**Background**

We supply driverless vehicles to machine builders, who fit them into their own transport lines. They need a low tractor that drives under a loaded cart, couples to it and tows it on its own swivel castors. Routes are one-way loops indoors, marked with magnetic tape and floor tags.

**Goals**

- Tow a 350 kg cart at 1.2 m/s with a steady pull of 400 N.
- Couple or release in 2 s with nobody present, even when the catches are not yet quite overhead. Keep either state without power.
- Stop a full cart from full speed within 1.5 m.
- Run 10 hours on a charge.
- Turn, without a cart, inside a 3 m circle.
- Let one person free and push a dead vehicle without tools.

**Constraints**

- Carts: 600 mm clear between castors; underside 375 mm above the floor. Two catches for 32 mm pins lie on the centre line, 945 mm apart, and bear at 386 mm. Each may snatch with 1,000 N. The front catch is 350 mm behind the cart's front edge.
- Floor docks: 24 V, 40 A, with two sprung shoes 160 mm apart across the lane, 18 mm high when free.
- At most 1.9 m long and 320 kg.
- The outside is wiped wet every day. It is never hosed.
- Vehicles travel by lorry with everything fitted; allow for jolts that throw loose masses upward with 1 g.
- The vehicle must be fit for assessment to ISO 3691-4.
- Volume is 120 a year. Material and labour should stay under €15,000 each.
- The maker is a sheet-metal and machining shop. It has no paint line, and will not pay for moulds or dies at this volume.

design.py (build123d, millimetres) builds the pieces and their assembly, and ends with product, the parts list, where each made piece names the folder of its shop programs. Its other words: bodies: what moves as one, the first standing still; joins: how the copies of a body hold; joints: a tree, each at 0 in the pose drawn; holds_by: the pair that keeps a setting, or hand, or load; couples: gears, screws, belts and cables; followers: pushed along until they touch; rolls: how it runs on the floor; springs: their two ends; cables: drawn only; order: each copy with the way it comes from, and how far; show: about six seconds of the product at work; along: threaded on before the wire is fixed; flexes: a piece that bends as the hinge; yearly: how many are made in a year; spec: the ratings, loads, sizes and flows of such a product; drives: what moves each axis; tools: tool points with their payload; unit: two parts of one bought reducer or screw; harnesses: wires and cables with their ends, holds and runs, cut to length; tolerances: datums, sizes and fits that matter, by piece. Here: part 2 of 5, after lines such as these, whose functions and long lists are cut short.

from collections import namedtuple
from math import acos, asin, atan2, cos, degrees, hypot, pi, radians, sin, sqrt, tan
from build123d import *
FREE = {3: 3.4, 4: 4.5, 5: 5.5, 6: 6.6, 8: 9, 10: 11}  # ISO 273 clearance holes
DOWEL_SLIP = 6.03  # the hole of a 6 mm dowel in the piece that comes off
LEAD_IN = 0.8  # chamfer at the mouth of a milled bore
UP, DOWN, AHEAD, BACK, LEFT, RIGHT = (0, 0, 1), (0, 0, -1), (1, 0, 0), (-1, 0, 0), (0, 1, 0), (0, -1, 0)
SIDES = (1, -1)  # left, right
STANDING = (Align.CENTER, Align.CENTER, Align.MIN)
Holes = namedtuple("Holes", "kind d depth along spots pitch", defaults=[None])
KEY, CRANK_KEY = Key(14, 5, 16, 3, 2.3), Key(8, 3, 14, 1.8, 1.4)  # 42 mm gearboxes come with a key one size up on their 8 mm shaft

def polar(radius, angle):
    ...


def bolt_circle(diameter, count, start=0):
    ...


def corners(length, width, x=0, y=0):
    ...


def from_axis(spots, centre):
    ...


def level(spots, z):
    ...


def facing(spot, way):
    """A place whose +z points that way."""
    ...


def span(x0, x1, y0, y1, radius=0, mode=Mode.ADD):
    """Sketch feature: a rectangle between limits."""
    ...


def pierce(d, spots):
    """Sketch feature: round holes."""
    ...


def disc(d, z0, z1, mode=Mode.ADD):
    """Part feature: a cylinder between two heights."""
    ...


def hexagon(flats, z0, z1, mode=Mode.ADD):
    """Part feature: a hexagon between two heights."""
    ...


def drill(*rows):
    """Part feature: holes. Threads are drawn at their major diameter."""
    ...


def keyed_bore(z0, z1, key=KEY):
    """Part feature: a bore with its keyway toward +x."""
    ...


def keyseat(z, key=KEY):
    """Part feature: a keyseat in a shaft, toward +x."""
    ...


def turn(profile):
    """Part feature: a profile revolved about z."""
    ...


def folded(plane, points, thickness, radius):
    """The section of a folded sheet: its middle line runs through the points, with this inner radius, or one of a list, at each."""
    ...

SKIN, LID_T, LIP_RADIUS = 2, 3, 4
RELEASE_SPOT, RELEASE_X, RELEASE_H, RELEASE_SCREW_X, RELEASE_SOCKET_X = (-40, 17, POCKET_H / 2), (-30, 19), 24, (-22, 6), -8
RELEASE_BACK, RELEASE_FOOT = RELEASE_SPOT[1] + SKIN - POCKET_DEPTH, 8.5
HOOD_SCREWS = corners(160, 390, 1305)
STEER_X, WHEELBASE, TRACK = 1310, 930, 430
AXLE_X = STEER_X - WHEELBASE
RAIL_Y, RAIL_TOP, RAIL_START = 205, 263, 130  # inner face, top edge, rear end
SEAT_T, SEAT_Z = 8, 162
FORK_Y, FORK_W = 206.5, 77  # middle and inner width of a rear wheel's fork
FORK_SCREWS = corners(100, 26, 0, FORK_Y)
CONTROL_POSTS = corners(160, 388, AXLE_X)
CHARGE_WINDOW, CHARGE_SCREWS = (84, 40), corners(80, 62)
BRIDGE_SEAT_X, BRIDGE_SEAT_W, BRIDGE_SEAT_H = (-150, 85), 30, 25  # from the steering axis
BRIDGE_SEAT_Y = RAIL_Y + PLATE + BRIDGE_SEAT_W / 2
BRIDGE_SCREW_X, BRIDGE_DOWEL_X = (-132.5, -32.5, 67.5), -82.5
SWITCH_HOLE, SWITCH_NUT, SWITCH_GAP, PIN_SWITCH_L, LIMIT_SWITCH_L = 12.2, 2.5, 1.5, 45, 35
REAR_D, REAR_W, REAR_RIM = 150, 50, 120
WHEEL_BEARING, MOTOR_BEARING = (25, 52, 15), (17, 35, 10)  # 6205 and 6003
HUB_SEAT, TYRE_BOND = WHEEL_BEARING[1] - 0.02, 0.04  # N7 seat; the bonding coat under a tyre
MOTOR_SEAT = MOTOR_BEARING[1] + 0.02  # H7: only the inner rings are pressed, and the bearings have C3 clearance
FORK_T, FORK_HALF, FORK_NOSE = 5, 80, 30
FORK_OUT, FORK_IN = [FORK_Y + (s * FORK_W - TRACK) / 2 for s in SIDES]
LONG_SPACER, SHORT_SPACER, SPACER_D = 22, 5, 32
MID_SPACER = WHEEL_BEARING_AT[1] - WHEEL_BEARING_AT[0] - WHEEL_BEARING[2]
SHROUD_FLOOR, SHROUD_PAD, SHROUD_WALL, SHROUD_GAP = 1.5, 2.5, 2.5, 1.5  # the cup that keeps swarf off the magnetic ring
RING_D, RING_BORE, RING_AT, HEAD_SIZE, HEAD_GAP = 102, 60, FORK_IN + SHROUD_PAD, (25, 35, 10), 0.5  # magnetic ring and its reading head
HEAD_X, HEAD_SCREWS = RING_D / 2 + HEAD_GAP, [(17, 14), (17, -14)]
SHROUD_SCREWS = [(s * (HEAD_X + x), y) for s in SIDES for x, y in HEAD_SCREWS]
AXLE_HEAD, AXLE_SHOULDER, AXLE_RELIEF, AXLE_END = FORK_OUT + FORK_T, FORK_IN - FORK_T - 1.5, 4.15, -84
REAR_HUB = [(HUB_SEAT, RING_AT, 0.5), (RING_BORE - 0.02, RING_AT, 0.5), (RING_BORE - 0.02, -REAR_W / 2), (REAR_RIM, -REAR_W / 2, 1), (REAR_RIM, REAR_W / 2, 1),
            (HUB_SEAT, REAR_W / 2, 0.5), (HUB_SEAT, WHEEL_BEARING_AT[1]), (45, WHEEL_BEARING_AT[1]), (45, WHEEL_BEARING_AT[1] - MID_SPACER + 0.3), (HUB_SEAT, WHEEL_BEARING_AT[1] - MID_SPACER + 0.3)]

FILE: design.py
REAR_AXLE = [(0, AXLE_END), (20, AXLE_END, 2), (20, AXLE_SHOULDER - AXLE_RELIEF), (16.4, AXLE_SHOULDER - AXLE_RELIEF), (16.4, AXLE_SHOULDER), (24.99, AXLE_SHOULDER, 0.8), (24.99, AXLE_HEAD),
             (34, AXLE_HEAD), (34, AXLE_HEAD + 5, 0.5), (0, AXLE_HEAD + 5)]
AXLE_HOLES = [Holes("drill", 4, 4, DOWN, level(bolt_circle(22, 2), AXLE_HEAD + 5))]  # for a pin spanner
FORK_TOP, FORK_NUTS, NUT_PILOT = SEAT_Z - REAR_D / 2, [(x, y - FORK_Y) for x, y in FORK_SCREWS if y > FORK_Y], 10.5  # DIN 929 weld nuts M8
FORK_CHEEK_HOLES = [
    Holes("drill", NUT_PILOT, FORK_T, DOWN, level(FORK_NUTS, FORK_TOP)),
    Holes("tap", 3, FORK_T, LEFT, [(x, FORK_W / 2, z) for x, z in SHROUD_SCREWS]),
    Holes("ream", 25, FORK_T, LEFT, [(0, FORK_W / 2, 0)]),
]


def spacer_profile(length):
    return [(25.2, 0, 0.3), (SPACER_D, 0, 0.3), (SPACER_D, length, 0.3), (25.2, length, 0.3)]


def spacer(length):
    with BuildPart() as sleeve:
        turn(spacer_profile(length))
    return sleeve.part


def make_inner_spacer():
    return spacer(LONG_SPACER)


def make_bearing_spacer():
    return spacer(MID_SPACER)


def make_outer_spacer():
    return spacer(SHORT_SPACER)


def make_rear_hub():
    with BuildPart() as hub:
        turn(REAR_HUB)
    return hub.part


def make_rear_axle():
    with BuildPart() as axle:
        turn(REAR_AXLE)
        drill(*AXLE_HOLES)
    return axle.part


def make_fork_cheek():
    """Half of a rear wheel's fork."""
    y, z = (FORK_W + FORK_T) / 2, SEAT_Z - (REAR_D + FORK_T) / 2
    with BuildPart() as cheek:
        extrude(folded(Plane.YZ, [(0.5, z), (y, z), (y, -FORK_NOSE)], FORK_T, 6.5), amount=FORK_HALF, both=True)
        fillet(cheek.edges().filter_by(Axis.Y).group_by(Axis.Z)[0], 12)
        drill(*FORK_CHEEK_HOLES)
    return cheek.part


def tyre(diameter, width, bore):
    with BuildPart() as band_:
        disc(diameter, -width / 2, width / 2)
        fillet(band_.edges().filter_by(GeomType.CIRCLE), 5)
        Hole((bore + TYRE_BOND) / 2)
    return band_.part


def make_rear_tyre():
    return tyre(REAR_D, REAR_W, REAR_RIM)


def bearing_ring(size, outer):
    bore, outside, width = size
    race, ball = bore + 0.32 * (outside - bore) + 0.1 * outer, width / 2
    track = [(race, 0), (race, (width - ball) / 2), (race - ball / 2, width / 2), (race, (width + ball) / 2), (race, width)]
    with BuildPart() as ring:  # the row of balls is drawn as a ridge of the outer ring
        turn(track + [(outside if outer else bore, z, 0.5) for z in (width, 0)])
    return ring.part


def make_encoder_ring():
    with BuildPart() as ring:
        turn([(RING_BORE, 0, 0.5), (RING_D, 0), (RING_D, 10), (76, 10), (76, 18, 0.5), (RING_BORE, 18, 0.5)])
        drill(Holes("tap", 4, 9, BACK, [(38, 0, 14)]))
    return ring.part


def make_encoder_shroud():
    bore, height = RING_D + 2 * SHROUD_GAP, -REAR_W / 2 - SHROUD_GAP - FORK_IN  # its rim runs close to the wheel's face
    half, lintel = HEAD_SIZE[1] / 2 + 0.5, SHROUD_PAD + HEAD_SIZE[2] + 1
    with BuildPart() as shroud:
        disc(bore + 2 * SHROUD_WALL, 0, height)
        with BuildSketch():
            RectangleRounded(2 * (HEAD_X + HEAD_SIZE[0]), HEAD_SIZE[1] + 5, 4)
            pierce(FREE[3] + 0.2, SHROUD_SCREWS)
        extrude(amount=SHROUD_PAD)
        disc(bore, SHROUD_FLOOR, height, Mode.SUBTRACT)
        disc(SPACER_D + 1, 0, SHROUD_FLOOR, Mode.SUBTRACT)
        with BuildSketch(Plane.YZ):  # the reading head closes this window
            span(-half, half, SHROUD_PAD, lintel)
        extrude(amount=RING_D, mode=Mode.SUBTRACT)
    return shroud.part


def make_encoder_head():
    with BuildPart() as head:
        with BuildSketch():
            span(0, HEAD_SIZE[0], -HEAD_SIZE[1] / 2, HEAD_SIZE[1] / 2, 1.5)
            pierce(FREE[3], HEAD_SCREWS)
        extrude(amount=HEAD_SIZE[2])
    return head.part


# ---------------------------------------------------------------- Traction drive; stations along its axis count from the wheel's middle
WHEEL_D, WHEEL_W, RIM_D, RIM_BORE, RIM_WEB = 200, 60, 160, 140, -20
HUB_PILOT, HUB_SCREWS = 40, bolt_circle(63, 6)  # the reducer's output flange
HUB_RATIO, REDUCER_D, REDUCER_FLANGE, REDUCER_PILOT = 20, 110, 150, 80
REDUCER_SCREWS = bolt_circle(134, 8, 22.5)
LEG_AT, LEG_T = 40, 20
FLANGE_AT, FLANGE_T = LEG_AT + LEG_T, 8
HOUSING_D, HOUSING_NOSE, HOUSING_END = 112, 47, 114
SEAL, SEAL_AT, MOTOR_BEARING_AT = (16, 30, 7), 49, (57, 111)  # the seal's lip faces the reducer
SEAL_TRACK, BEARING_FIT = (46.5, 55.5), MOTOR_BEARING[0] + 0.01  # the lip's hardened and ground track, which the first bearing passes clear; the bearings' seats
STATOR_D, STATOR_BORE, STACK, STATOR_AT, END_WINDING, AIR_GAP, ROTOR_BORE = 85, 63, 23, 74, 5.5, 0.6, 51
ROTOR_AT, ROTOR_L = STATOR_AT - 2, STACK + 4
SHIELD_T, SHIELD_SCREWS = 10, [polar(49, a) for a in (90, 205, 335)]  # the end shield's own screws fit one way only; their heads lie between brake and cover
BRAKE_AT = HOUSING_END + SHIELD_T
BRAKE_D, BRAKE_L, BRAKE_SCREWS = 87, 36.3, bolt_circle(72, 3, 90)
ENCODER_AT, ENCODER_D, ENCODER_L, ENCODER_SCREWS = BRAKE_AT + BRAKE_L, 36, 16, bolt_circle(46, 2)
ENCODER_BORE, ENCODER_HUB, ENCODER_SET = 8, 14, 8  # the hub, and the height of its set screw
COVER_BORE, COVER_STEP, COVER_NECK, COVER_FLOOR, COVER_END, COVER_SCREWS = 107, 161, 92, 4, 186, bolt_circle(102, 4, 45)
# A gland: radius and station of its flat, the flat's width, its thread, its size across flats, its bore.
Gland = namedtuple("Gland", "radius station flat thread flats bore")
POWER_GLAND, SIGNAL_GLAND = Gland(56, 101.5, 31, 20, 22, 15), Gland(54, 173.5, 22, 16, 18, 5.4)
GLAND_H, PHASE_D, PHASE_SPOTS = 16, 5.5, bolt_circle(7.4, 3, 90)  # the power gland's seal has a hole for each phase wire
# The stator's leads slide in along a notch that is open to the housing's end. The gland plate is threaded over them and shuts it.
LEAD_NOTCH, GLAND_PLATE_L, GLAND_PLATE_T, GLAND_PLATE_PLAY = POWER_GLAND.thread + 1, 50, 6, 0.3
GLAND_PLATE_SCREWS, GLAND_SEAT = [(s * 19, 0) for s in SIDES], POWER_GLAND.radius - GLAND_PLATE_T
SHAFT_D, KEY_AT = KEY.shaft, (32, 133)
WAVE, WAVE_H = (29, 34.6, 0.4), 1.7  # the wave washer behind the floating bearing: 3.8 high when free, 60 N as fitted
WAVE_AT = MOTOR_BEARING_AT[1] + MOTOR_BEARING[2]
# The brake's hand release: a yoke on two pins and a lever, which leans forward to clear the wires.
YOKE_AT, YOKE_R, YOKE_T, YOKE_W, YOKE_PIN, YOKE_BOSS = 142, 45, 2, 12, 5, 51
LEVER_LEAN, LEVER_D, LEVER_EYE, LEVER_SWING, BOOT_HOLE = 9, 6, 109, 8, 25
LEVER_UP = (*polar(1, LEVER_LEAN - 90), 0)
INNER_SHOULDER = MOTOR_BEARING_AT[0] + MOTOR_BEARING[2]
FRONT_SEAT, REAR_SEAT = (SEAL_TRACK[1] + 1, INNER_SHOULDER), (MOTOR_BEARING_AT[1], WAVE_AT + 1)

DRIVE_RIM = [(HUB_PILOT, -WHEEL_W / 2, 0.5), (RIM_D, -WHEEL_W / 2, 1), (RIM_D, WHEEL_W / 2, 1), (RIM_BORE, WHEEL_W / 2, 1), (RIM_BORE, RIM_WEB, 2), (HUB_PILOT, RIM_WEB, 0.8)]
MOTOR_HOUSING = [(24, HOUSING_NOSE), (REDUCER_PILOT - 0.03, HOUSING_NOSE, 1), (REDUCER_PILOT - 0.03, FLANGE_AT), (REDUCER_FLANGE, FLANGE_AT, 0.5), (REDUCER_FLANGE, FLANGE_AT + FLANGE_T, 0.5),
                 (HOUSING_D, FLANGE_AT + FLANGE_T), (HOUSING_D, HOUSING_END, 0.5), (STATOR_D + 0.05, HOUSING_END, 0.8), (STATOR_D + 0.05, STATOR_AT), (STATOR_D - 3, STATOR_AT),
                 (STATOR_D - 3, INNER_SHOULDER), (MOTOR_SEAT, INNER_SHOULDER, 0.5), (MOTOR_SEAT, MOTOR_BEARING_AT[0]), (SEAL[1], MOTOR_BEARING_AT[0], 0.5), (SEAL[1], SEAL_AT), (24, SEAL_AT)]
END_SHIELD = [(MOTOR_SEAT, MOTOR_BEARING_AT[1], 0.5), (STATOR_D - 0.02, MOTOR_BEARING_AT[1], 0.5), (STATOR_D - 0.02, HOUSING_END), (HOUSING_D, HOUSING_END, 0.5), (HOUSING_D, BRAKE_AT, 0.5),
              (WAVE[0] - 1, BRAKE_AT, 0.3), (WAVE[0] - 1, WAVE_AT + WAVE_H), (MOTOR_SEAT, WAVE_AT + WAVE_H)]
BRAKE_COVER = [(COVER_BORE, BRAKE_AT, 0.3), (HOUSING_D, BRAKE_AT, 0.3), (HOUSING_D, COVER_END, 1), (0, COVER_END), (0, COVER_END - COVER_FLOOR),
               (COVER_NECK, COVER_END - COVER_FLOOR), (COVER_NECK, COVER_STEP, 0.5), (COVER_BORE, COVER_STEP)]
RIM_HOLES = [Holes("drill", FREE[8], RIM_WEB + WHEEL_W / 2, UP, level(HUB_SCREWS, -WHEEL_W / 2))]
HOUSING_HOLES = [
    Holes("drill", FREE[6], FLANGE_T, UP, level(REDUCER_SCREWS, FLANGE_AT)),
    Holes("blind tap", 4, 12, DOWN, level(SHIELD_SCREWS + COVER_SCREWS, HOUSING_END)),
    Holes("blind tap", 4, 7.5, LEFT, [(x, -GLAND_SEAT, POWER_GLAND.station) for x, _ in GLAND_PLATE_SCREWS]),
]
GLAND_PLATE_HOLES = [Holes("tap", POWER_GLAND.thread, GLAND_PLATE_T, DOWN, [(0, 0, 0)], 1.5), Holes("countersink", 4, GLAND_PLATE_T, DOWN, level(GLAND_PLATE_SCREWS, 0))]
SHIELD_HOLES = [Holes("drill", FREE[4], SHIELD_T, DOWN, level(SHIELD_SCREWS + COVER_SCREWS, BRAKE_AT)), Holes("tap", 4, BRAKE_AT - MOTOR_BEARING_AT[1], DOWN, level(BRAKE_SCREWS, BRAKE_AT))]
COVER_HOLES = [
    Holes("drill", FREE[4], COVER_END - COVER_STEP, DOWN, level(COVER_SCREWS, COVER_END)),
    Holes("drill", BOOT_HOLE, 5, tuple(-c for c in LEVER_UP), [(*polar(HOUSING_D / 2, LEVER_LEAN - 90), YOKE_AT)]),
    Holes("tap", SIGNAL_GLAND.thread, 9, LEFT, [(0, -SIGNAL_GLAND.radius, SIGNAL_GLAND.station)], 1.5),
]


def rotor_shaft_profile(stock=0):
    """With grinding stock a side on the seal's track and both bearing seats."""
    track, seat = SEAL[0] + 2 * stock, BEARING_FIT + 2 * stock
    return [(0, 20), (SHAFT_D - 0.01, 20, 0.8), (SHAFT_D - 0.01, 44), (track, SEAL_TRACK[0]), (track, SEAL_TRACK[1]),
            (seat, FRONT_SEAT[0]), (seat, FRONT_SEAT[1]), (22, INNER_SHOULDER), (22, ROTOR_AT - 2), (54, ROTOR_AT - 2), (54, ROTOR_AT),
            (ROTOR_BORE - 0.04, ROTOR_AT), (ROTOR_BORE - 0.04, ROTOR_AT + ROTOR_L, 0.8), (22, ROTOR_AT + ROTOR_L), (22, REAR_SEAT[0]), (seat, REAR_SEAT[0]), (seat, REAR_SEAT[1], 0.8 + stock),
            (SHAFT_D - 0.01, REAR_SEAT[1]), (SHAFT_D - 0.01, 156, 0.8), (ENCODER_BORE - 0.02, 156), (ENCODER_BORE - 0.02, 172, 0.5), (0, 172)]


def gland_flat(gland, plate=0):
    """Part feature: a flat milled across the top of a round case, for a gland or for the plate under it."""
    with Locations((0, plate - gland.radius - 5, gland.station)):
        Box(HOUSING_D, 10, gland.flat, mode=Mode.SUBTRACT)


def make_drive_rim():
    with BuildPart() as rim:
        turn(DRIVE_RIM)
        drill(*RIM_HOLES)
    return rim.part


def make_drive_tyre():
    return tyre(WHEEL_D, WHEEL_W, RIM_D)


def lead_notch():
    with BuildSketch(Plane.XZ.offset(GLAND_SEAT)) as notch:
        SlotCenterPoint((0, HOUSING_END), (0, POWER_GLAND.station), LEAD_NOTCH)
    return notch.sketch


def make_motor_housing():
    with BuildPart() as housing:
        turn(MOTOR_HOUSING)
        gland_flat(POWER_GLAND, GLAND_PLATE_T)
        extrude(lead_notch(), amount=GLAND_SEAT, dir=LEFT, mode=Mode.SUBTRACT)
        drill(*HOUSING_HOLES)
    return housing.part


def make_gland_plate():
    with BuildPart() as plate:  # the end shield lies toward +y
        with BuildSketch():
            span(-GLAND_PLATE_L / 2, GLAND_PLATE_L / 2, GLAND_PLATE_PLAY - POWER_GLAND.flat / 2, HOUSING_END - POWER_GLAND.station - GLAND_PLATE_PLAY, 2)
        extrude(amount=-GLAND_PLATE_T)
        drill(*GLAND_PLATE_HOLES)
    return plate.part


def make_end_shield():
    with BuildPart() as shield:  # its outer face is the brake's friction face
        turn(END_SHIELD)
        drill(*SHIELD_HOLES)
    return shield.part


def make_brake_cover():
    with BuildPart() as cover:
        turn(BRAKE_COVER)
        gland_flat(SIGNAL_GLAND)
        drill(*COVER_HOLES)
    return cover.part


def make_rotor_shaft():
    with BuildPart() as shaft:
        turn(rotor_shaft_profile())
        for z in KEY_AT:
            keyseat(z)
    return shaft.part


def parallel_key(key):
    with BuildPart() as body:
        with BuildSketch():
            SlotOverall(key.length, key.width)
        extrude(amount=key.width)
    return body.part


def make_wave_washer():
    bore, outside, thickness = WAVE
    wave = (WAVE_H - thickness) / 2
    rims = [Edge.make_spline([(*polar(d / 2, a), wave + wave * cos(radians(3 * a))) for a in range(0, 360, 10)], periodic=True) for d in (bore, outside)]
    with BuildPart() as spring:
        extrude(Face.make_surface_from_curves(*rims), amount=thickness, dir=UP)
    return spring.part


def make_reducer_case():
    with BuildPart() as case:
        turn([(80.2, -14), (REDUCER_D, -14, 3), (REDUCER_D, LEG_AT - 8), (REDUCER_FLANGE, LEG_AT - 8, 0.5), (REDUCER_FLANGE, LEG_AT, 0.5), (REDUCER_PILOT - 0.03, LEG_AT),
              (REDUCER_PILOT - 0.03, LEG_AT + 5, 1), (24.2, LEG_AT + 5), (24.2, 12), (80.2, 12)])
        drill(Holes("tap", 6, 8, DOWN, level(REDUCER_SCREWS, LEG_AT)))
    return case.part


def make_reducer_output():
    with BuildPart() as output:
        turn([(0, RIM_WEB - 6), (HUB_PILOT - 0.02, RIM_WEB - 6, 0.8), (HUB_PILOT - 0.02, RIM_WEB), (80, RIM_WEB, 0.5), (80, 11.9), (0, 11.9)])
        drill(Holes("tap", 8, 14, UP, level(HUB_SCREWS, RIM_WEB)))
    return output.part


def make_reducer_input():
    with BuildPart() as sun:
        disc(24, 12.2, 44)
        keyed_bore(18, 44)
    return sun.part


def make_stator():
    with BuildPart() as stator:
        low, high = -END_WINDING, STACK + END_WINDING + 2.5  # the leads are joined on the outer winding
        turn([(STATOR_BORE, 0), (66, 0), (66, low, 1.5), (80, low, 1.5), (80, 0), (STATOR_D, 0, 0.4), (STATOR_D, STACK), (80, STACK), (80, high, 1), (66, high, 1), (66, STACK), (STATOR_BORE, STACK)])
        with PolarLocations(STATOR_BORE / 2, 18):  # slot mouths
            Box(2.4, 1.2, STACK, align=STANDING, mode=Mode.SUBTRACT)
    return stator.part


def make_rotor():
    with BuildPart() as rotor:
        turn([(ROTOR_BORE, 0, 0.5), (STATOR_BORE - 2 * AIR_GAP, 0), (STATOR_BORE - 2 * AIR_GAP, ROTOR_L), (ROTOR_BORE, ROTOR_L, 0.5)])
        with PolarLocations(STATOR_BORE / 2 - AIR_GAP, 20):  # between the magnets
            Box(6, 0.5, ROTOR_L, align=STANDING, mode=Mode.SUBTRACT)
    return rotor.part


def make_shaft_seal():
    bore, outside, width = SEAL
    with BuildPart() as seal:
        turn([(bore + 2, 0), (outside, 0, 0.5), (outside, width), (outside - 3, width), (outside - 3, 1.5), (bore + 4, 1.5), (bore + 3, width - 1), (bore - 0.4, width - 2)])
    return seal.part


def make_brake_body():
    with BuildPart() as body:
        turn([(30, 6), (BRAKE_D, 6), (BRAKE_D, 11), (BRAKE_D - 2, 11), (BRAKE_D - 2, 11.5), (BRAKE_D, 11.5), (BRAKE_D, BRAKE_L, 1), (30, BRAKE_L)])
        with Locations(*BRAKE_SCREWS):  # spacer sleeves
            Cylinder(4, 6, align=STANDING)
        with Locations(Rot(0, 0, LEVER_LEAN) * facing((0, 0, YOKE_AT - BRAKE_AT), AHEAD)):  # the yoke's pins
            disc(YOKE_PIN - 0.1, BRAKE_D / 2 - 1, YOKE_R + YOKE_T)
            disc(YOKE_PIN - 0.1, -YOKE_R - YOKE_T, 1 - BRAKE_D / 2)
        drill(Holes("drill", 4.3, BRAKE_L, UP, level(BRAKE_SCREWS, 0)), Holes("tap", 3, 8, DOWN, level(ENCODER_SCREWS, BRAKE_L)))
    return body.part


def make_brake_disc():
    with BuildPart() as rotor:
        disc(60, 0.05, 5.95)
        disc(24, 0.05, 18)
        keyed_bore(0, 18)
    return rotor.part


def make_brake_yoke():
    """It swings about x; the motor's axis is y."""
    with BuildPart() as yoke:
        with BuildSketch(Plane.XZ):
            Circle(YOKE_R + YOKE_T)
            span(-5, 5, 0, YOKE_BOSS)
            Circle(YOKE_R, mode=Mode.SUBTRACT)
            span(-BRAKE_D, BRAKE_D, -YOKE_W / 2, BRAKE_D, mode=Mode.INTERSECT)
        extrude(amount=YOKE_W / 2, both=True)
        drill(Holes("drill", YOKE_PIN, 2 * BRAKE_D, AHEAD, [(-BRAKE_D, 0, 0)]), Holes("tap", LEVER_D, YOKE_BOSS - YOKE_R + 1, DOWN, [(0, 0, YOKE_BOSS)]))
    return yoke.part


def make_brake_lever():
    with BuildPart() as lever:  # the release wire passes its eye and ends in a nipple
        turn([(0, YOKE_R + 0.5), (LEVER_D, YOKE_R + 0.5, 0.5), (LEVER_D, LEVER_EYE + 4, 1), (0, LEVER_EYE + 4)])
        drill(Holes("drill", 2, LEVER_D, LEFT, [(0, -LEVER_D / 2, LEVER_EYE)]))
    return lever.part


def make_lever_boot():
    foot, rim, neck, grip = COVER_BORE / 2 - 4, HOUSING_D / 2 + 2, HOUSING_D / 2 + 18, LEVER_D - 0.5
    with BuildPart() as wall:
        with BuildSketch(Plane.XZ):
            Circle(HOUSING_D / 2)
            Circle(COVER_BORE / 2, mode=Mode.SUBTRACT)
        extrude(amount=BOOT_HOLE, both=True)
        disc(BOOT_HOLE, 0, HOUSING_D, Mode.SUBTRACT)
    with BuildPart() as boot:  # its groove sits in the cover's wall, and the lever stretches its neck
        turn([(BOOT_HOLE - 2, foot), (BOOT_HOLE + 3, foot), (BOOT_HOLE + 3, rim), (BOOT_HOLE, rim), (LEVER_D + 2, neck), (LEVER_D + 2, neck + 4), (grip, neck + 4),
              (grip, neck - 1), (BOOT_HOLE - 2, rim - 1)])
        add(wall.part, mode=Mode.SUBTRACT)
        with BuildSketch(Plane.XZ):
            Circle(COVER_BORE / 2 - 1.2)
        extrude(amount=BOOT_HOLE, both=True, mode=Mode.SUBTRACT)
    return boot.part


def make_motor_encoder():
    with BuildPart() as body:
        with BuildSketch():
            SlotOverall(54, 10)
            pierce(FREE[3], ENCODER_SCREWS)
        extrude(amount=2)
        disc(ENCODER_D, 0, ENCODER_L)
        disc(ENCODER_HUB + 0.8, 0, ENCODER_L - 2, Mode.SUBTRACT)
        drill(Holes("drill", 4, ENCODER_D / 2, BACK, [(ENCODER_D / 2, 0, ENCODER_SET)]))  # for the key
    return body.part


def make_motor_encoder_hub():
    with BuildPart() as hub:
        disc(ENCODER_HUB, 0, ENCODER_L - 3)
        Hole(ENCODER_BORE / 2)
        drill(Holes("tap", 3, ENCODER_HUB / 2, BACK, [(ENCODER_HUB / 2, 0, ENCODER_SET)]))
    return hub.part


def cable_gland(gland):
    """Drawn with its nut tight."""
    with BuildPart() as body:
        turn([(0, -6), (gland.thread, -6, 0.5), (gland.thread, 1), (gland.thread - 1, 1), (gland.thread - 1, GLAND_H, 1), (0, GLAND_H)])
        hexagon(gland.flats, 0, 4)
        hexagon(gland.flats, 6, 13)
        disc(gland.bore, -6, GLAND_H, Mode.SUBTRACT)
    return body.part


def make_gland_insert():
    with BuildPart() as insert:
        disc(POWER_GLAND.bore, GLAND_H / 2, GLAND_H)
        drill(Holes("drill", PHASE_D, GLAND_H, UP, level(PHASE_SPOTS, 0)))
    return insert.part


# ---------------------------------------------------------------- Steering, about its axis
MODULE, GEAR_TEETH, PINION_TEETH, BACKLASH = 2.5, 100, 20, 0.15
CENTRES = MODULE * (GEAR_TEETH + PINION_TEETH) / 2
GEAR_TIP, PINION_TIP = MODULE * (GEAR_TEETH + 2), MODULE * (PINION_TEETH + 2)
GEAR_Z, GEAR_T, GEAR_BORE, GEAR_RECESS, GEAR_RELIEF = 218, 20, 100, 3, 160
SLEW_D, SLEW_OD, SLEW_B, SLEW_PITCH, SLEW_ROLLER, SLEW_SINK = 90, 210, 25, 147.5, 7, 8.6
SLEW_INNER_SCREWS, SLEW_OUTER_SCREWS = bolt_circle(112, 12, 15), bolt_circle(187, 12)
SLEW_Z = GEAR_Z + GEAR_T - GEAR_RECESS
SPIGOT_T, SPIGOT_D, SPIGOT_BORE = RAIL_TOP - SLEW_Z - SLEW_B, 134, 78
BRIDGE_T, BRIDGE_NOSE, BRIDGE_TAIL = 12, (170, 30), (-172, -35, 0)  # x, and y of the corners
BRIDGE_TOP = RAIL_TOP + BRIDGE_T
LEG_TOP, LEG_NOTCH = GEAR_Z - WHEEL_D / 2, (46, 22)
LEG_SCREWS, LEG_DOWELS = [(x, LEG_AT + LEG_T / 2) for x in (-66, -34, 34, 66)], [(x, LEG_AT + LEG_T / 2) for x in (-50, 50)]
LEG_SCREW_SEAT, COUNTERBORE = 7.5, 15
HORN_Z, HORN_W, HORN_SCREWS = GEAR_Z - LEG_NOTCH[1], 16, [(s * 14, LEG_AT + 13) for s in SIDES]
HORN_HEEL, HORN_KNEE, HORN_Y, HORN_TIP = 78, 40, -25, 37  # y of the release cable's lug, of the foot of the ramp, of the upright and of the upper end
HORN_SLOPE, HORN_RADIUS, HORN_WAIST, HORN_TOP = 25, 37, 258, 302
PULL_X, PULL_Z, FERRULE_NOSE, FERRULE_L = LEVER_EYE * sin(radians(LEVER_LEAN)), WHEEL_D / 2 + LEVER_EYE * cos(radians(LEVER_LEAN)), 5, 12  # the release wire's line
GUARD_HALF, GUARD_X, GUARD_Z, GUARD_TOP, GUARD_NOTCH, GUARD_SCREWS = 37, 106, (50, 160), 74, (48, -10), corners(124, 40)  # mudguard
MOTOR_ANGLE = 270
SENSOR_ANGLE = MOTOR_ANGLE - 8 * 360 / GEAR_TEETH
MOTOR_SPOT, SENSOR_SPOT = polar(CENTRES, MOTOR_ANGLE), polar(CENTRES, SENSOR_ANGLE)
CASE_BOX, CASE_POCKET, CASE_STEP, CASE_Z, CASE_FLOOR, CASE_CORNER = (-128, 60, -200, -100), (-104, 36, -184), -132, 202, 10, 12
CASE_H = RAIL_TOP - CASE_Z
CASE_SCREWS, CASE_DOWELS = [(48, -144), (48, -188), (-116, -115), (-116, -188)], [(48, -166), (-116, -150)]
GEARMOTOR_D, GEARMOTOR_L, GEARMOTOR_PILOT, GEARMOTOR_SCREWS = 60, 152, 40, bolt_circle(52, 4, 45)
SENSOR_D, SENSOR_L, SENSOR_PILOT, SENSOR_SHAFT, SENSOR_SCREWS = 58, 50, 36, 10, bolt_circle(48, 3, 30)
PINION_Z, PINION_T, SENSOR_PINION_Z, SENSOR_HUB, SENSOR_PINION_L = GEAR_Z - 1, GEAR_T + 2, 215, (26, 11), 23
STEER_RANGE, STEER_STOP, DOG_R, DOG_W, DOG_T, BUFFER_D, BUFFER_L = 90, 97, 140, 16, 12, 24, 22
DOG_FOOT, DOG_SCREWS = (-22, 22, 106, 122), [(s * 14, 113) for s in SIDES]
BUFFER_SPOTS = [polar(DOG_R, 90 + s * (STEER_STOP + degrees(asin((DOG_W + BUFFER_D) / 2 / DOG_R)))) for s in SIDES]
LIMIT_R = 156  # outside the drive lead's loop
LIMIT_SPOTS = [polar(LIMIT_R, 90 + s * (STEER_STOP - 1)) for s in SIDES]  # the edge of the dog trips them at about 92 degrees
BRIDGE_TIES = {"loop": (-125, -70, 160), "limit": (60, 150, 0), "limits": (-125, 130, 45)}  # x, y and heading of the cable ties
TIE_HOLE, TIE_SPAN = 8, 22
BRIDGE_EYES = [(-6, s * 175) for s in SIDES]  # for two DIN 580 eye bolts M10, over the drive's centre of mass; the right one's shank ends in the gear housing's pocket
BRIDGE_DOWEL, BRIDGE_DOWEL_OUT, BRIDGE_DOWEL_SLIP, BRIDGE_SLOT = (8, 24), 6, 8.03, 14  # the bridge lifts off a round hole and a slot
GLIDE_T, GLIDE_BOX, GLIDE_SCREWS = 4, (-80, 125, -150, 110), [(-60, 90), (100, 85), (95, -110), (-60, -120)]


RING_GEAR = [(GEAR_BORE, 0, 1), (GEAR_TIP, 0), (GEAR_TIP, GEAR_T), (SLEW_OD + 0.04, GEAR_T, 0.5), (SLEW_OD + 0.04, GEAR_T - GEAR_RECESS), (GEAR_RELIEF, GEAR_T - GEAR_RECESS),
             (GEAR_RELIEF, GEAR_T - GEAR_RECESS - 1), (GEAR_BORE, GEAR_T - GEAR_RECESS - 1, 1)]
PINION = [(SHAFT_D, 0, 0.5), (PINION_TIP, 0), (PINION_TIP, PINION_T), (SHAFT_D, PINION_T, 0.5)]
SENSOR_PINION = [(SENSOR_SHAFT, 0, 0.5), (SENSOR_HUB[0], 0, 0.5), SENSOR_HUB, (PINION_TIP, SENSOR_HUB[1]), (PINION_TIP, SENSOR_PINION_L), (SENSOR_SHAFT, SENSOR_PINION_L, 0.5)]
BEARING_SPIGOT = [(SPIGOT_BORE, -6, 2), (SLEW_D - 0.02, -6, 0.8), (SLEW_D - 0.02, 0), (SPIGOT_D, 0), (SPIGOT_D, SPIGOT_T), (SLEW_D - 0.02, SPIGOT_T),
                  (SLEW_D - 0.02, SPIGOT_T + BRIDGE_T, 0.8), (SPIGOT_BORE, SPIGOT_T + BRIDGE_T, 3)]
GEAR_HOLES = [
    Holes("tap", 8, GEAR_T - GEAR_RECESS, DOWN, level(SLEW_OUTER_SCREWS, GEAR_T - GEAR_RECESS)),
    Holes("tap", 6, GEAR_T, DOWN, level(DOG_SCREWS, GEAR_T)),
    Holes("tap", 5, GEAR_T - GEAR_RECESS - 1, UP, level(GUARD_SCREWS, 0)),
    Holes("drill", FREE[8], LEG_SCREW_SEAT, DOWN, level(LEG_SCREWS, LEG_SCREW_SEAT)),
    Holes("ream", DOWEL_SLIP, GEAR_T - GEAR_RECESS - 1, DOWN, level(LEG_DOWELS, GEAR_T - GEAR_RECESS - 1)),
]
LEG_HOLES = [
    Holes("drill", FREE[6], LEG_T, RIGHT, [(x, FLANGE_AT, z) for x, z in REDUCER_SCREWS]),
    Holes("blind tap", 8, 19, DOWN, level(LEG_SCREWS, LEG_TOP)),
    Holes("ream", 6, 12, DOWN, level(LEG_DOWELS, LEG_TOP)),
    Holes("blind tap", 4, 8, DOWN, level(HORN_SCREWS, LEG_TOP - LEG_NOTCH[1])),
]
SPIGOT_HOLES = [Holes("drill", FREE[8], SPIGOT_T, UP, level(SLEW_INNER_SCREWS, 0))]
SENSOR_PINION_HOLES = [Holes("tap", 5, SENSOR_HUB[0] / 2, BACK, [(SENSOR_HUB[0] / 2, 0, SENSOR_HUB[1] / 2)])]
BRIDGE_SCREWS = [(x, s * BRIDGE_SEAT_Y) for s in SIDES for x in BRIDGE_SCREW_X]
BRIDGE_DOWELS = [(BRIDGE_DOWEL_X, s * BRIDGE_SEAT_Y) for s in SIDES]
TIE_HOLES = [spot for x, y, heading in BRIDGE_TIES.values() for spot in from_axis(bolt_circle(TIE_SPAN, 2, heading + 90), (x, y))]
BRIDGE_HOLES = [Holes(kind, d, BRIDGE_T, DOWN, level(spots, BRIDGE_T)) for kind, d, spots in (
    ("countersink", 8, SLEW_INNER_SCREWS + CASE_SCREWS), ("drill", FREE[10], BRIDGE_SCREWS), ("ream", BRIDGE_DOWEL_SLIP, BRIDGE_DOWELS[1:]), ("ream", DOWEL_SLIP, CASE_DOWELS),
    ("tap", 6, from_axis(HOOD_SCREWS, (-STEER_X, 0))), ("tap", 8, BUFFER_SPOTS), ("tap", 10, BRIDGE_EYES), ("tap", 4, GLIDE_SCREWS), ("drill", SWITCH_HOLE, LIMIT_SPOTS),
    ("drill", TIE_HOLE, TIE_HOLES))]
GLIDE_HOLES = [Holes("countersink", 4, GLIDE_T, DOWN, level(GLIDE_SCREWS, GLIDE_T))]
DOG_HOLES = [Holes("drill", FREE[6], DOG_T, DOWN, level(DOG_SCREWS, DOG_T))]


def teeth(count):
    """The outline of an involute spur gear, 20 degrees, with a tooth on +x."""
    pitch, pressure = MODULE * count / 2, radians(20)
    base, root, tip = pitch * cos(pressure), pitch - 1.25 * MODULE, pitch + MODULE + 0.2

    def half(r):
        roll = acos(min(base / r, 1))
        return degrees((pi * MODULE / 2 - BACKLASH) / (2 * pitch) + tan(pressure) - pressure - tan(roll) + roll)

    foot, step, edges = max(base, root), 360 / count, []
    for a in (k * step for k in range(count)):
        for s in SIDES:
            edges.append(Edge.make_three_point_arc(*[polar(r, a + s * half(r)) for r in (foot, (foot + tip) / 2, tip)]))
            if foot > root:
                edges.append(Edge.make_line(polar(root, a + s * half(foot)), polar(foot, a + s * half(foot))))
        edges.append(Edge.make_line(polar(tip, a - half(tip)), polar(tip, a + half(tip))))
        edges.append(Edge.make_line(polar(root, a + half(foot)), polar(root, a + step - half(foot))))
    return Face(Wire(edges))


def make_ring_gear():
    with BuildPart() as gear:
        turn(RING_GEAR)
        drill(Holes("drill", COUNTERBORE, GEAR_T, UP, level(LEG_SCREWS, LEG_SCREW_SEAT)), *GEAR_HOLES)
        extrude(teeth(GEAR_TEETH), amount=GEAR_T + 1, both=True, mode=Mode.INTERSECT)
    return gear.part


def make_steering_pinion():
    with BuildPart() as pinion:
        turn(PINION)
        extrude(teeth(PINION_TEETH), amount=PINION_T + 1, both=True, mode=Mode.INTERSECT)
        keyed_bore(0, PINION_T)
    return pinion.part


def make_encoder_pinion():
    with BuildPart() as pinion:
        turn(SENSOR_PINION)
        extrude(teeth(PINION_TEETH), amount=SENSOR_PINION_L + 1, both=True, mode=Mode.INTERSECT)
        drill(*SENSOR_PINION_HOLES)
    return pinion.part


def leg_outline(stock=0):
    """The fork leg from the side, with machining stock on its top edge and in its bore."""
    with BuildSketch() as outline:
        Circle(REDUCER_FLANGE / 2)
        span(-REDUCER_FLANGE / 2, REDUCER_FLANGE / 2, 0, LEG_TOP + stock)
        span(-LEG_NOTCH[0] / 2, LEG_NOTCH[0] / 2, LEG_TOP - LEG_NOTCH[1], 2 * LEG_TOP, 2, Mode.SUBTRACT)  # cable way
        Circle(REDUCER_PILOT / 2 - stock, mode=Mode.SUBTRACT)
    return outline.sketch


def make_fork_leg():
    with BuildPart() as leg:
        extrude(Plane.XZ.offset(-FLANGE_AT) * leg_outline(), amount=LEG_T, dir=RIGHT)
        drill(*LEG_HOLES)
        chamfer([e for e in leg.faces().sort_by(Axis.Y)[-1].edges().filter_by(GeomType.CIRCLE) if abs(e.radius - REDUCER_PILOT / 2) < 0.01], LEAD_IN)
    return leg.part


def make_cable_horn():
    """It leads the motor's wires over the tyre, up through the bearing and out level above the bridge; the lug at its heel stops the release cable's casing."""
    z, half = HORN_Z + SKIN / 2, LEG_NOTCH[0] / 2 - 3.5
    line = [(HORN_HEEL, GEAR_Z - 3), (HORN_HEEL, z), (HORN_KNEE, z), (HORN_Y, z + (HORN_KNEE - HORN_Y) * tan(radians(HORN_SLOPE))), (HORN_Y, HORN_TOP), (HORN_TIP, HORN_TOP)]
    with BuildPart() as horn:
        extrude(folded(Plane.YZ, line, SKIN, [SKIN, 3, HORN_RADIUS, HORN_RADIUS]), amount=LEG_NOTCH[0], both=True)
        with BuildSketch(Plane.XY.offset(HORN_Z - 1)):
            span(-HORN_W / 2, HORN_W / 2, 2 * HORN_Y, HORN_HEEL - 5)
            span(-half, half, FLANGE_AT - 14, FLANGE_AT + 4, 3)
            span(PULL_X - 6, PULL_X + 7, FLANGE_AT + 1, 2 * HORN_HEEL)
            pierce(FREE[4], HORN_SCREWS)
        extrude(amount=HORN_TOP, mode=Mode.INTERSECT)
        drill(Holes("drill", FERRULE_NOSE + 0.1, SKIN, LEFT, [(PULL_X, HORN_HEEL - SKIN / 2, PULL_Z)]))
    return horn.part


def make_cable_stop():
    with BuildPart() as stop:  # a threaded cup for the end of the casing
        turn([(2, -7), (FERRULE_NOSE, -7, 0.4), (FERRULE_NOSE, 0), (8, 0), (8, FERRULE_L, 0.5), (5.2, FERRULE_L), (5.2, 4), (2, 4)])
    return stop.part


def make_mudguard():
    """It turns with the fork, and keeps what the tyre throws off the gears."""
    side = [(GUARD_X, z) for z in GUARD_Z] + [(GUARD_TOP, GEAR_Z - SKIN / 2)]
    with BuildPart() as guard:
        extrude(folded(Plane.XZ, side + [(-x, z) for x, z in reversed(side)], SKIN, SKIN), amount=GUARD_HALF, both=True)
        with BuildSketch(Plane.XY.offset(GEAR_Z)):
            span(-GUARD_NOTCH[0] / 2, GUARD_NOTCH[0] / 2, GUARD_NOTCH[1], 2 * GUARD_HALF, 6)  # for the cable horn
            with Locations(*GUARD_SCREWS):
                Circle(FREE[5] / 2)
        extrude(amount=-SKIN, mode=Mode.SUBTRACT)
    return guard.part


def make_glide_plate():
    with BuildPart() as plate:  # the drive lead's loop slides on it
        with BuildSketch():
            span(*GLIDE_BOX, 30)
            Circle(SLEW_D / 2, mode=Mode.SUBTRACT)
        extrude(amount=GLIDE_T)
        drill(*GLIDE_HOLES)
    return plate.part


def make_bearing_spigot():
    with BuildPart() as spigot:
        turn(BEARING_SPIGOT)
        drill(*SPIGOT_HOLES)
    return spigot.part


def bridge_outline(stock=0):
    """The bridge from above, with machining stock in its bore."""
    rear, front, half = BRIDGE_SEAT_X[0] - 4, BRIDGE_SEAT_X[1], BRIDGE_SEAT_Y + BRIDGE_SEAT_W / 2
    (nose, shoulder), (tail, right, left) = BRIDGE_NOSE, BRIDGE_TAIL
    with BuildSketch() as outline:
        Polygon((rear, -half), (front, -half), (front, -170), (nose, -shoulder), (nose, shoulder), (front, 170), (front, half), (rear, half),
                (rear, left + rear - tail), (tail, left), (tail, right), (rear, right - rear + tail), align=None)
        fillet(outline.vertices(), 8)
        Circle(SLEW_D / 2 - stock, mode=Mode.SUBTRACT)
    return outline.sketch


def dowel_slot():
    with BuildSketch() as slot:
        with Locations(BRIDGE_DOWELS[0]):
            SlotOverall(BRIDGE_SLOT, BRIDGE_DOWEL_SLIP, rotation=90)
    return slot.sketch


def make_bridge():
    with BuildPart() as bridge:
        extrude(bridge_outline(), amount=BRIDGE_T, dir=UP)
        chamfer(bridge.faces().sort_by(Axis.Z)[-1].inner_wires().sort_by(SortBy.LENGTH)[-1].edges(), LEAD_IN)
        extrude(dowel_slot(), amount=BRIDGE_T, mode=Mode.SUBTRACT)
        drill(*BRIDGE_HOLES)
    return bridge.part


def case_outline():
    with BuildSketch() as outline:
        span(*CASE_BOX, 8)
    return outline.sketch


def case_pocket():
    """The room for both pinions, open toward the ring gear."""
    x0, x1, y0 = CASE_POCKET
    with BuildSketch() as pocket:
        span(x0, x1, y0, CASE_BOX[3] + 40, CASE_CORNER)
        span(x0, CASE_BOX[1] + 40, CASE_STEP, CASE_BOX[3] + 40, CASE_CORNER)
    return pocket.sketch


CASE_HOLES = [
    Holes("blind tap", 8, 16, DOWN, level(CASE_SCREWS, CASE_H)),
    Holes("ream", 6, 12, DOWN, level(CASE_DOWELS, CASE_H)),
    Holes("drill", FREE[5], CASE_FLOOR, UP, level(from_axis(GEARMOTOR_SCREWS, MOTOR_SPOT), 0)),
    Holes("drill", FREE[4], CASE_FLOOR, UP, level(from_axis(SENSOR_SCREWS, SENSOR_SPOT), 0)),
]


def make_gear_housing():
    with BuildPart() as case:
        extrude(case_outline(), amount=CASE_H)
        extrude(Plane.XY.offset(CASE_FLOOR) * case_pocket(), amount=CASE_H, mode=Mode.SUBTRACT)
        for spot, pilot in ((MOTOR_SPOT, GEARMOTOR_PILOT), (SENSOR_SPOT, SENSOR_PILOT)):
            with Locations(spot):
                disc(pilot, 0, CASE_FLOOR, Mode.SUBTRACT)
        chamfer([w.edge() for w in case.faces().sort_by(Axis.Z)[0].inner_wires()], LEAD_IN)
        drill(*CASE_HOLES)
    return case.part

def make_stop_dog():
    with BuildPart() as dog:
        with BuildSketch() as blank:
            span(*DOG_FOOT)
            span(-DOG_W / 2, DOG_W / 2, DOG_FOOT[2], LIMIT_R + 8)
            fillet(blank.vertices(), 3)
        extrude(amount=DOG_T)
        drill(*DOG_HOLES)
    return dog.part


def make_slew_outer_ring():
    d, h, c = SLEW_PITCH + 0.5, SLEW_ROLLER, SLEW_B / 2
    with BuildPart() as ring:  # the V is the rollers' track
        turn([(d, 0), (SLEW_OD, 0, 1), (SLEW_OD, SLEW_B, 1), (d, SLEW_B), (d, c + h), (d + 2 * h, c), (d, c - h)])
        with Locations(*level(SLEW_OUTER_SCREWS, SLEW_B)):
            CounterBoreHole(FREE[8] / 2, 7, SLEW_SINK)
    return ring.part


def make_slew_inner_ring():
    d, h, c = SLEW_PITCH, SLEW_ROLLER, SLEW_B / 2
    with BuildPart() as ring:  # the row of crossed rollers is drawn as one ridge
        turn([(SLEW_D, 0, 1), (d - 0.5, 0), (d - 0.5, c - h), (d, c - h), (d + 2 * h, c), (d, c + h), (d - 0.5, c + h), (d - 0.5, SLEW_B), (SLEW_D, SLEW_B, 1)])
        drill(Holes("tap", 8, SLEW_B, UP, level(SLEW_INNER_SCREWS, 0)))
    return ring.part


GEARMOTOR_SOCKETS, SENSOR_SOCKET, SOCKET_L = (-105, -135), -35, 12  # heights of the M12 sockets, which face the tail


def make_steering_gearmotor():
    with BuildPart() as motor:
        turn([(17.2, 3), (GEARMOTOR_PILOT - 0.02, 3, 0.5), (GEARMOTOR_PILOT - 0.02, 0), (GEARMOTOR_D, 0, 0.5), (GEARMOTOR_D, -60), (0, -60), (0, -20), (17.2, -20)])
        with BuildSketch(Plane.XY.offset(-60)):
            RectangleRounded(GEARMOTOR_D + 2, GEARMOTOR_D + 2, 10)
        extrude(amount=60 - GEARMOTOR_L)
        with Locations(*[facing((-GEARMOTOR_D / 2, 0, z), BACK) for z in GEARMOTOR_SOCKETS]):
            Cylinder(7, SOCKET_L, align=STANDING)
        drill(Holes("tap", 5, 10, DOWN, level(GEARMOTOR_SCREWS, 0)))
    return motor.part


def make_steering_shaft():
    seat = PINION_Z - CASE_Z
    with BuildPart() as shaft:
        turn([(0, -20), (17, -20), (17, seat), (SHAFT_D - 0.01, seat), (SHAFT_D - 0.01, seat + PINION_T - 0.5, 0.5), (0, seat + PINION_T - 0.5)])
        keyseat(seat + PINION_T / 2)
        drill(Holes("tap", 5, 13, DOWN, [(0, 0, seat + PINION_T - 0.5)]))
    return shaft.part


def make_steering_encoder():
    with BuildPart() as body:
        turn([(SENSOR_SHAFT + 0.2, CASE_FLOOR), (SENSOR_PILOT - 0.03, CASE_FLOOR, 0.5), (SENSOR_PILOT - 0.03, 0), (SENSOR_D, 0, 0.5), (SENSOR_D, -SENSOR_L, 3), (0, -SENSOR_L),
              (0, -10), (SENSOR_SHAFT + 0.2, -10)])
        with Locations(facing((0, 0, SENSOR_SOCKET), BACK)):
            Cylinder(7, SENSOR_D / 2 + SOCKET_L, align=STANDING)
        drill(Holes("tap", 4, 8, DOWN, level(SENSOR_SCREWS, 0)))
    return body.part


def make_steering_encoder_shaft():
    with BuildPart() as shaft:
        turn([(0, -10), (SENSOR_SHAFT - 0.02, -10), (SENSOR_SHAFT - 0.02, 30, 0.5), (0, 30)])
        with Locations((SENSOR_SHAFT / 2, 0, 14)):
            Box(2, SENSOR_SHAFT, 18, align=STANDING, mode=Mode.SUBTRACT)
    return shaft.part


def make_stop_buffer():
    with BuildPart() as buffer:
        turn([(8.4, 0), (BUFFER_D, 0, 1), (BUFFER_D, BUFFER_L, 1), (8.4, BUFFER_L)])
    return buffer.part


def inductive_switch(length):
    with BuildPart() as switch:  # M12 x 1; it senses at z = 0
        turn([(0, 0), (12, 0, 0.5), (12, length - 3), (9, length - 3), (9, length, 1), (0, length)])
    return switch.part


# ---------------------------------------------------------------- Control plate and electrics
CONTROL_BOX, CONTROL_T, CONTROL_POST = (186, 578, -202, 202), 4, 15
CONTROL_Z = SEAT_Z + SEAT_T + CONTROL_POST
CONTROL_TOP = CONTROL_Z + CONTROL_T
FOOT_T, FOOT_L, SOCKET_H = 4, 12, 8  # feet and sockets of the cased units

# A cased unit: its size without feet, and its sockets on top, each x, y, length, width.
Unit = namedtuple("Unit", "size sockets")
SERVO = Unit((126, 80, 36), {"supply": (50, -18, 12, 26), "onward": (50, 18, 12, 26), "motor": (5, -28, 32, 12), "feedback": (-40, -28, 30, 9), "control": (-30, 22, 12, 9)})
COMPUTER = Unit((126, 84, 42), {"supply": (-40, 25, 11, 9), "lan": (40, 22, 16, 14), "aerial": (45, -22, 8, 8)})
SAFETY = Unit((96, 70, 50), {"board": (-35, 15, 9, 14), "drives": (-25, -22, 30, 9), "nose": (5, 22, 30, 9), "wheels": (35, -12, 9, 18), "brake": (8, -22, 9, 9), "pilot": (35, 20, 9, 9)})
CONVERTER = Unit((76, 50, 30), {"in": (-26, 0, 10, 24), "out": (26, 0, 9, 9)})
TRACTION_DRIVE, STEERING_DRIVE, COMPUTER_AT, SAFETY_AT = [Location((x, y, CONTROL_TOP)) for x, y in ((268, -145), (268, -58), (268, 31), (452, 100))]
CONVERTER_AT = Location((540, 10, CONTROL_TOP), (0, 0, 90))
UNITS = [(SERVO, TRACTION_DRIVE), (SERVO, STEERING_DRIVE), (COMPUTER, COMPUTER_AT), (SAFETY, SAFETY_AT), (CONVERTER, CONVERTER_AT)]

# Contactors and fuses stand in one row, each with two M6 studs at one height.
GEAR_ROW_X, STUD_PITCH, STUD_SEAT, STUD_L, SWITCHGEAR_L = 440, 50, 34, 12, 70
ROW = {"safety contactor": -160, "logic fuse": -116, "charge contactor": -50, "charge fuse": -6}
ROW_W = {"contactor": 46, "fuse": 28}
FRONT_STUD, REAR_STUD, STUD_Z = GEAR_ROW_X + STUD_PITCH / 2, GEAR_ROW_X - STUD_PITCH / 2, CONTROL_TOP + STUD_SEAT
BUS_W, BUS_T, LUG_GAP = 15, 3, 1.5  # a ring terminal lies in the gap under its nut
CONTACTOR_Y, BUS_PITCH = [ROW["safety contactor"], ROW["charge contactor"]], ROW["logic fuse"] - ROW["safety contactor"]  # a bus bar joins each contactor to the fuse beside it
RESISTOR, RESISTOR_Y, EYE_T = (30, 9, 9), 28, 0.8
MAIN_FUSE_X, MAIN_FUSE_CUBE, MAIN_FUSE_H = 42, 24, 18  # it stands on the plus pole
RELEASE_SCREWS, RELEASE_SOCKET = [(x, RELEASE_BACK, 0) for x in RELEASE_SCREW_X], (RELEASE_SOCKET_X, RELEASE_BACK - 6, 0)
ISOLATOR, ISOLATOR_PITCH = (60, 34, 30), 20
ISOLATOR_STUDS = [(k * ISOLATOR_PITCH, 0, -SKIN - ISOLATOR[2]) for k in (1, 0, -1)]  # vehicle, charging, battery
EARTH_AT, EARTH_L, EARTH_STUDS, EARTH_SEAT = Location((540, -125, CONTROL_TOP), (0, 0, 90)), 100, (-40, -20, 0, 20, 40), 18
BOARD_AT, BOARD_SIZE, BOARD_POST = (278, 133), (170, 100, 1.6), 10
BOARD_SCREWS = [(x, s * 45) for x in (-80, 0, 80) for s in SIDES]
BRANCHES = {"PC24V": 1.5, "SAFE24V": 2, "RELAY24V": 3, "NOSE24V": 1, "SENSOR24V": 1, "LAMP24V": 0.5, "COIL24V": 0.5}  # the fuses behind +24V, in amps
BUS = {rail: [rail, "GND", "CANH", "CANL"] for rail in BRANCHES}
LAMP_NETS, SOUND_NETS = ["LAMP24V", "LEFT", "LAMP24V", "RIGHT", "LAMP24V", "STATUS"], ["LAMP24V", "SOUND"]
PIN_SUPPLY, COIL_NETS = ["RELAY24V", "ENABLE24V"], ["COIL24V", "CHARGE"]
PIN_NETS = {end: [f"{end}_M1", f"{end}_M2", "+3V3", "GND", f"{end}_A", f"{end}_B", "SENSOR24V", "GND", f"{end}_UP", "SENSOR24V", "GND", f"{end}_DOWN"] for end in ("FRONT", "REAR")}
BOARD_SOCKETS = {  # Micro-Fit headers: place on the board, and the nets from pin 1 on
    "J1": ((62, -38), ["VIN", "GND"]),
    "J2": ((-62, -38), BUS["PC24V"]),  # computer
    "J3": ((74, 22), BUS["SAFE24V"] + PIN_SUPPLY),  # safety controller
    "J4": ((-18, -38), COIL_NETS),
    "J5": ((20, 38), PIN_NETS["FRONT"]),
    "J6": ((-58, 38), PIN_NETS["REAR"] + LAMP_NETS[:4]),
    "J7": ((56, 38), 2 * (BUS["NOSE24V"] + ["SCREEN"]) + LAMP_NETS + ["START", "GND"]),  # display, guide sensor, nose lamps, start button
    "J8": ((20, -38), BUS["SENSOR24V"] + ["SCREEN", "DOCKED"] + SOUND_NETS),  # tag reader, dock fuse and sounder
}
GROMMETS, GROMMET_HOLE, GROMMET_BORE = {"charge plus": (368, -50), "charge minus": (506, -84), "reader": (372, 50), "wheels": (545, 100)}, 25, 19
CONTACT, CONTACT_SCREWS, CONTACT_CORNER, CONTACT_PLAY = (90, 34, 6), [(-26, 0), (26, 0)], 8, 0.3
CONTACT_BLOCK, BLOCK_CORNER, BLOCK_WELL = (200, 86, 10), 6, (16, 10)  # its height counts from the copper's back; the wells hide the screw heads
RAMP_L, RAMP_ANGLE = 50, 15  # the copper lies flush in the block, whose ends press the dock's sprung shoes down
DOCK_FUSE, DOCK_FUSE_X = (10, 12, 26), -16  # it stands by the plus contact's second stud
POST_D, POST_HEAD, POST_L, POST_NUT = 12, 16, 15, 5.2  # it leads the charging current through the block, so that no joint of it bears on plastic
POST_SHANK = CONTACT_BLOCK[2] + 0.3  # the block is faced to thickness, and the post's foot always seats on the copper first
CONTACT_POST = [(FREE[6], 0, 0.3), (POST_D, 0, 0.3), (POST_D, POST_SHANK), (POST_HEAD, POST_SHANK, 0.3), (POST_HEAD, POST_L, 0.3), (FREE[6], POST_L, 0.3)]
KEY_NOTCH = 16  # in the control plate, over the inner screws of the wheel forks


def feet(length, width):
    """The screw holes of a unit: four, or two if it is narrow."""
    return corners(length + FOOT_L, width - 14) if width > 60 else [(s * (length + FOOT_L) / 2, 0) for s in SIDES]


def points(place, spots, z=0):
    """Spots of a placed unit, in the product's frame."""
    return [tuple((place * Pos(x, y, z)).position) for x, y in spots]


UNIT_SCREWS = [p[:2] for unit, place in UNITS for p in points(place, feet(*unit.size[:2]))]
UNIT_SCREWS += [(GEAR_ROW_X + x, y) for y in ROW.values() for x, _ in feet(SWITCHGEAR_L, 0)] + [p[:2] for p in points(EARTH_AT, feet(EARTH_L, 0))]
CONTROL_HOLES = [Holes("tap", 4, CONTROL_T, DOWN, level(UNIT_SCREWS, CONTROL_T)), Holes("tap", 3, CONTROL_T, DOWN, level(from_axis(BOARD_SCREWS, BOARD_AT), CONTROL_T))]
CONTACT_HOLES = [Holes("countersink", 6, CONTACT[2], UP, level(CONTACT_SCREWS, 0))]
WELL_FLOOR = BLOCK_WELL[1] - CONTACT[2]
CONTACT_BLOCK_HOLES = [Holes("drill", d, CONTACT_BLOCK[2] - z, UP, level(spots, z)) for d, spots, z in ((FREE[5] + 0.5, CHARGE_SCREWS, WELL_FLOOR), (POST_D + 0.5, CONTACT_SCREWS, 0))]
BLOCK_WELLS = Holes("drill", *BLOCK_WELL, UP, level(CHARGE_SCREWS, -CONTACT[2]))


def make_control_plate():
    with BuildPart() as plate:
        with BuildSketch():
            span(*CONTROL_BOX, 8)
            pierce(7.5, CONTROL_POSTS)
            pierce(GROMMET_HOLE, GROMMETS.values())
            with Locations(*[(AXLE_X + x, s * FORK_Y) for x, _ in FORK_NUTS for s in SIDES]):
                SlotCenterToCenter(2 * FORK_NUTS[0][1], KEY_NOTCH, rotation=90, mode=Mode.SUBTRACT)
        extrude(amount=CONTROL_T)
        drill(*CONTROL_HOLES)
    return plate.part


def make_bus_bar():
    with BuildPart() as bar:
        with BuildSketch():
            span(-BUS_W / 2, BUS_W / 2, -9, BUS_PITCH + 9, 3)
            pierce(7.5, [(0, 0), (0, BUS_PITCH)])
        extrude(amount=BUS_T)
    return bar.part


def contact_pocket():
    with BuildSketch() as pocket:
        RectangleRounded(CONTACT[0] + 2 * CONTACT_PLAY, CONTACT[1] + 2 * CONTACT_PLAY, CONTACT_CORNER + CONTACT_PLAY)
    return pocket.sketch


def make_contact_block():
    half, face = CONTACT_BLOCK[0] / 2, -CONTACT[2]
    with BuildPart() as block:
        with BuildSketch(Plane.XY.offset(face)):
            RectangleRounded(*CONTACT_BLOCK[:2], BLOCK_CORNER)
        extrude(amount=CONTACT_BLOCK[2] - face)
        with BuildSketch(Plane.XZ):
            Polygon((half - RAMP_L, face), (half, face), (half, face + RAMP_L * tan(radians(RAMP_ANGLE))), align=None)
            mirror(about=Plane.YZ)
        extrude(amount=CONTACT_BLOCK[1], both=True, mode=Mode.SUBTRACT)
        extrude(contact_pocket(), amount=face, mode=Mode.SUBTRACT)
        drill(BLOCK_WELLS, *CONTACT_BLOCK_HOLES)
    return block.part


def make_dock_fuse():
    with BuildPart() as fuse:
        with BuildSketch():
            span(DOCK_FUSE_X, 0, -4, 4)
            Circle(7)
            pierce(FREE[6], [(0, 0)])
        extrude(amount=EYE_T)
        with Locations((DOCK_FUSE_X, 0)):
            Box(*DOCK_FUSE, align=STANDING)
    return fuse.part


def make_contact_post():
    with BuildPart() as post_:
        turn(CONTACT_POST)
    return post_.part


def make_charging_contact():
    with BuildPart() as contact:
        with BuildSketch():
            RectangleRounded(*CONTACT[:2], CONTACT_CORNER)
        extrude(amount=CONTACT[2])
        drill(*CONTACT_HOLES)
    return contact.part
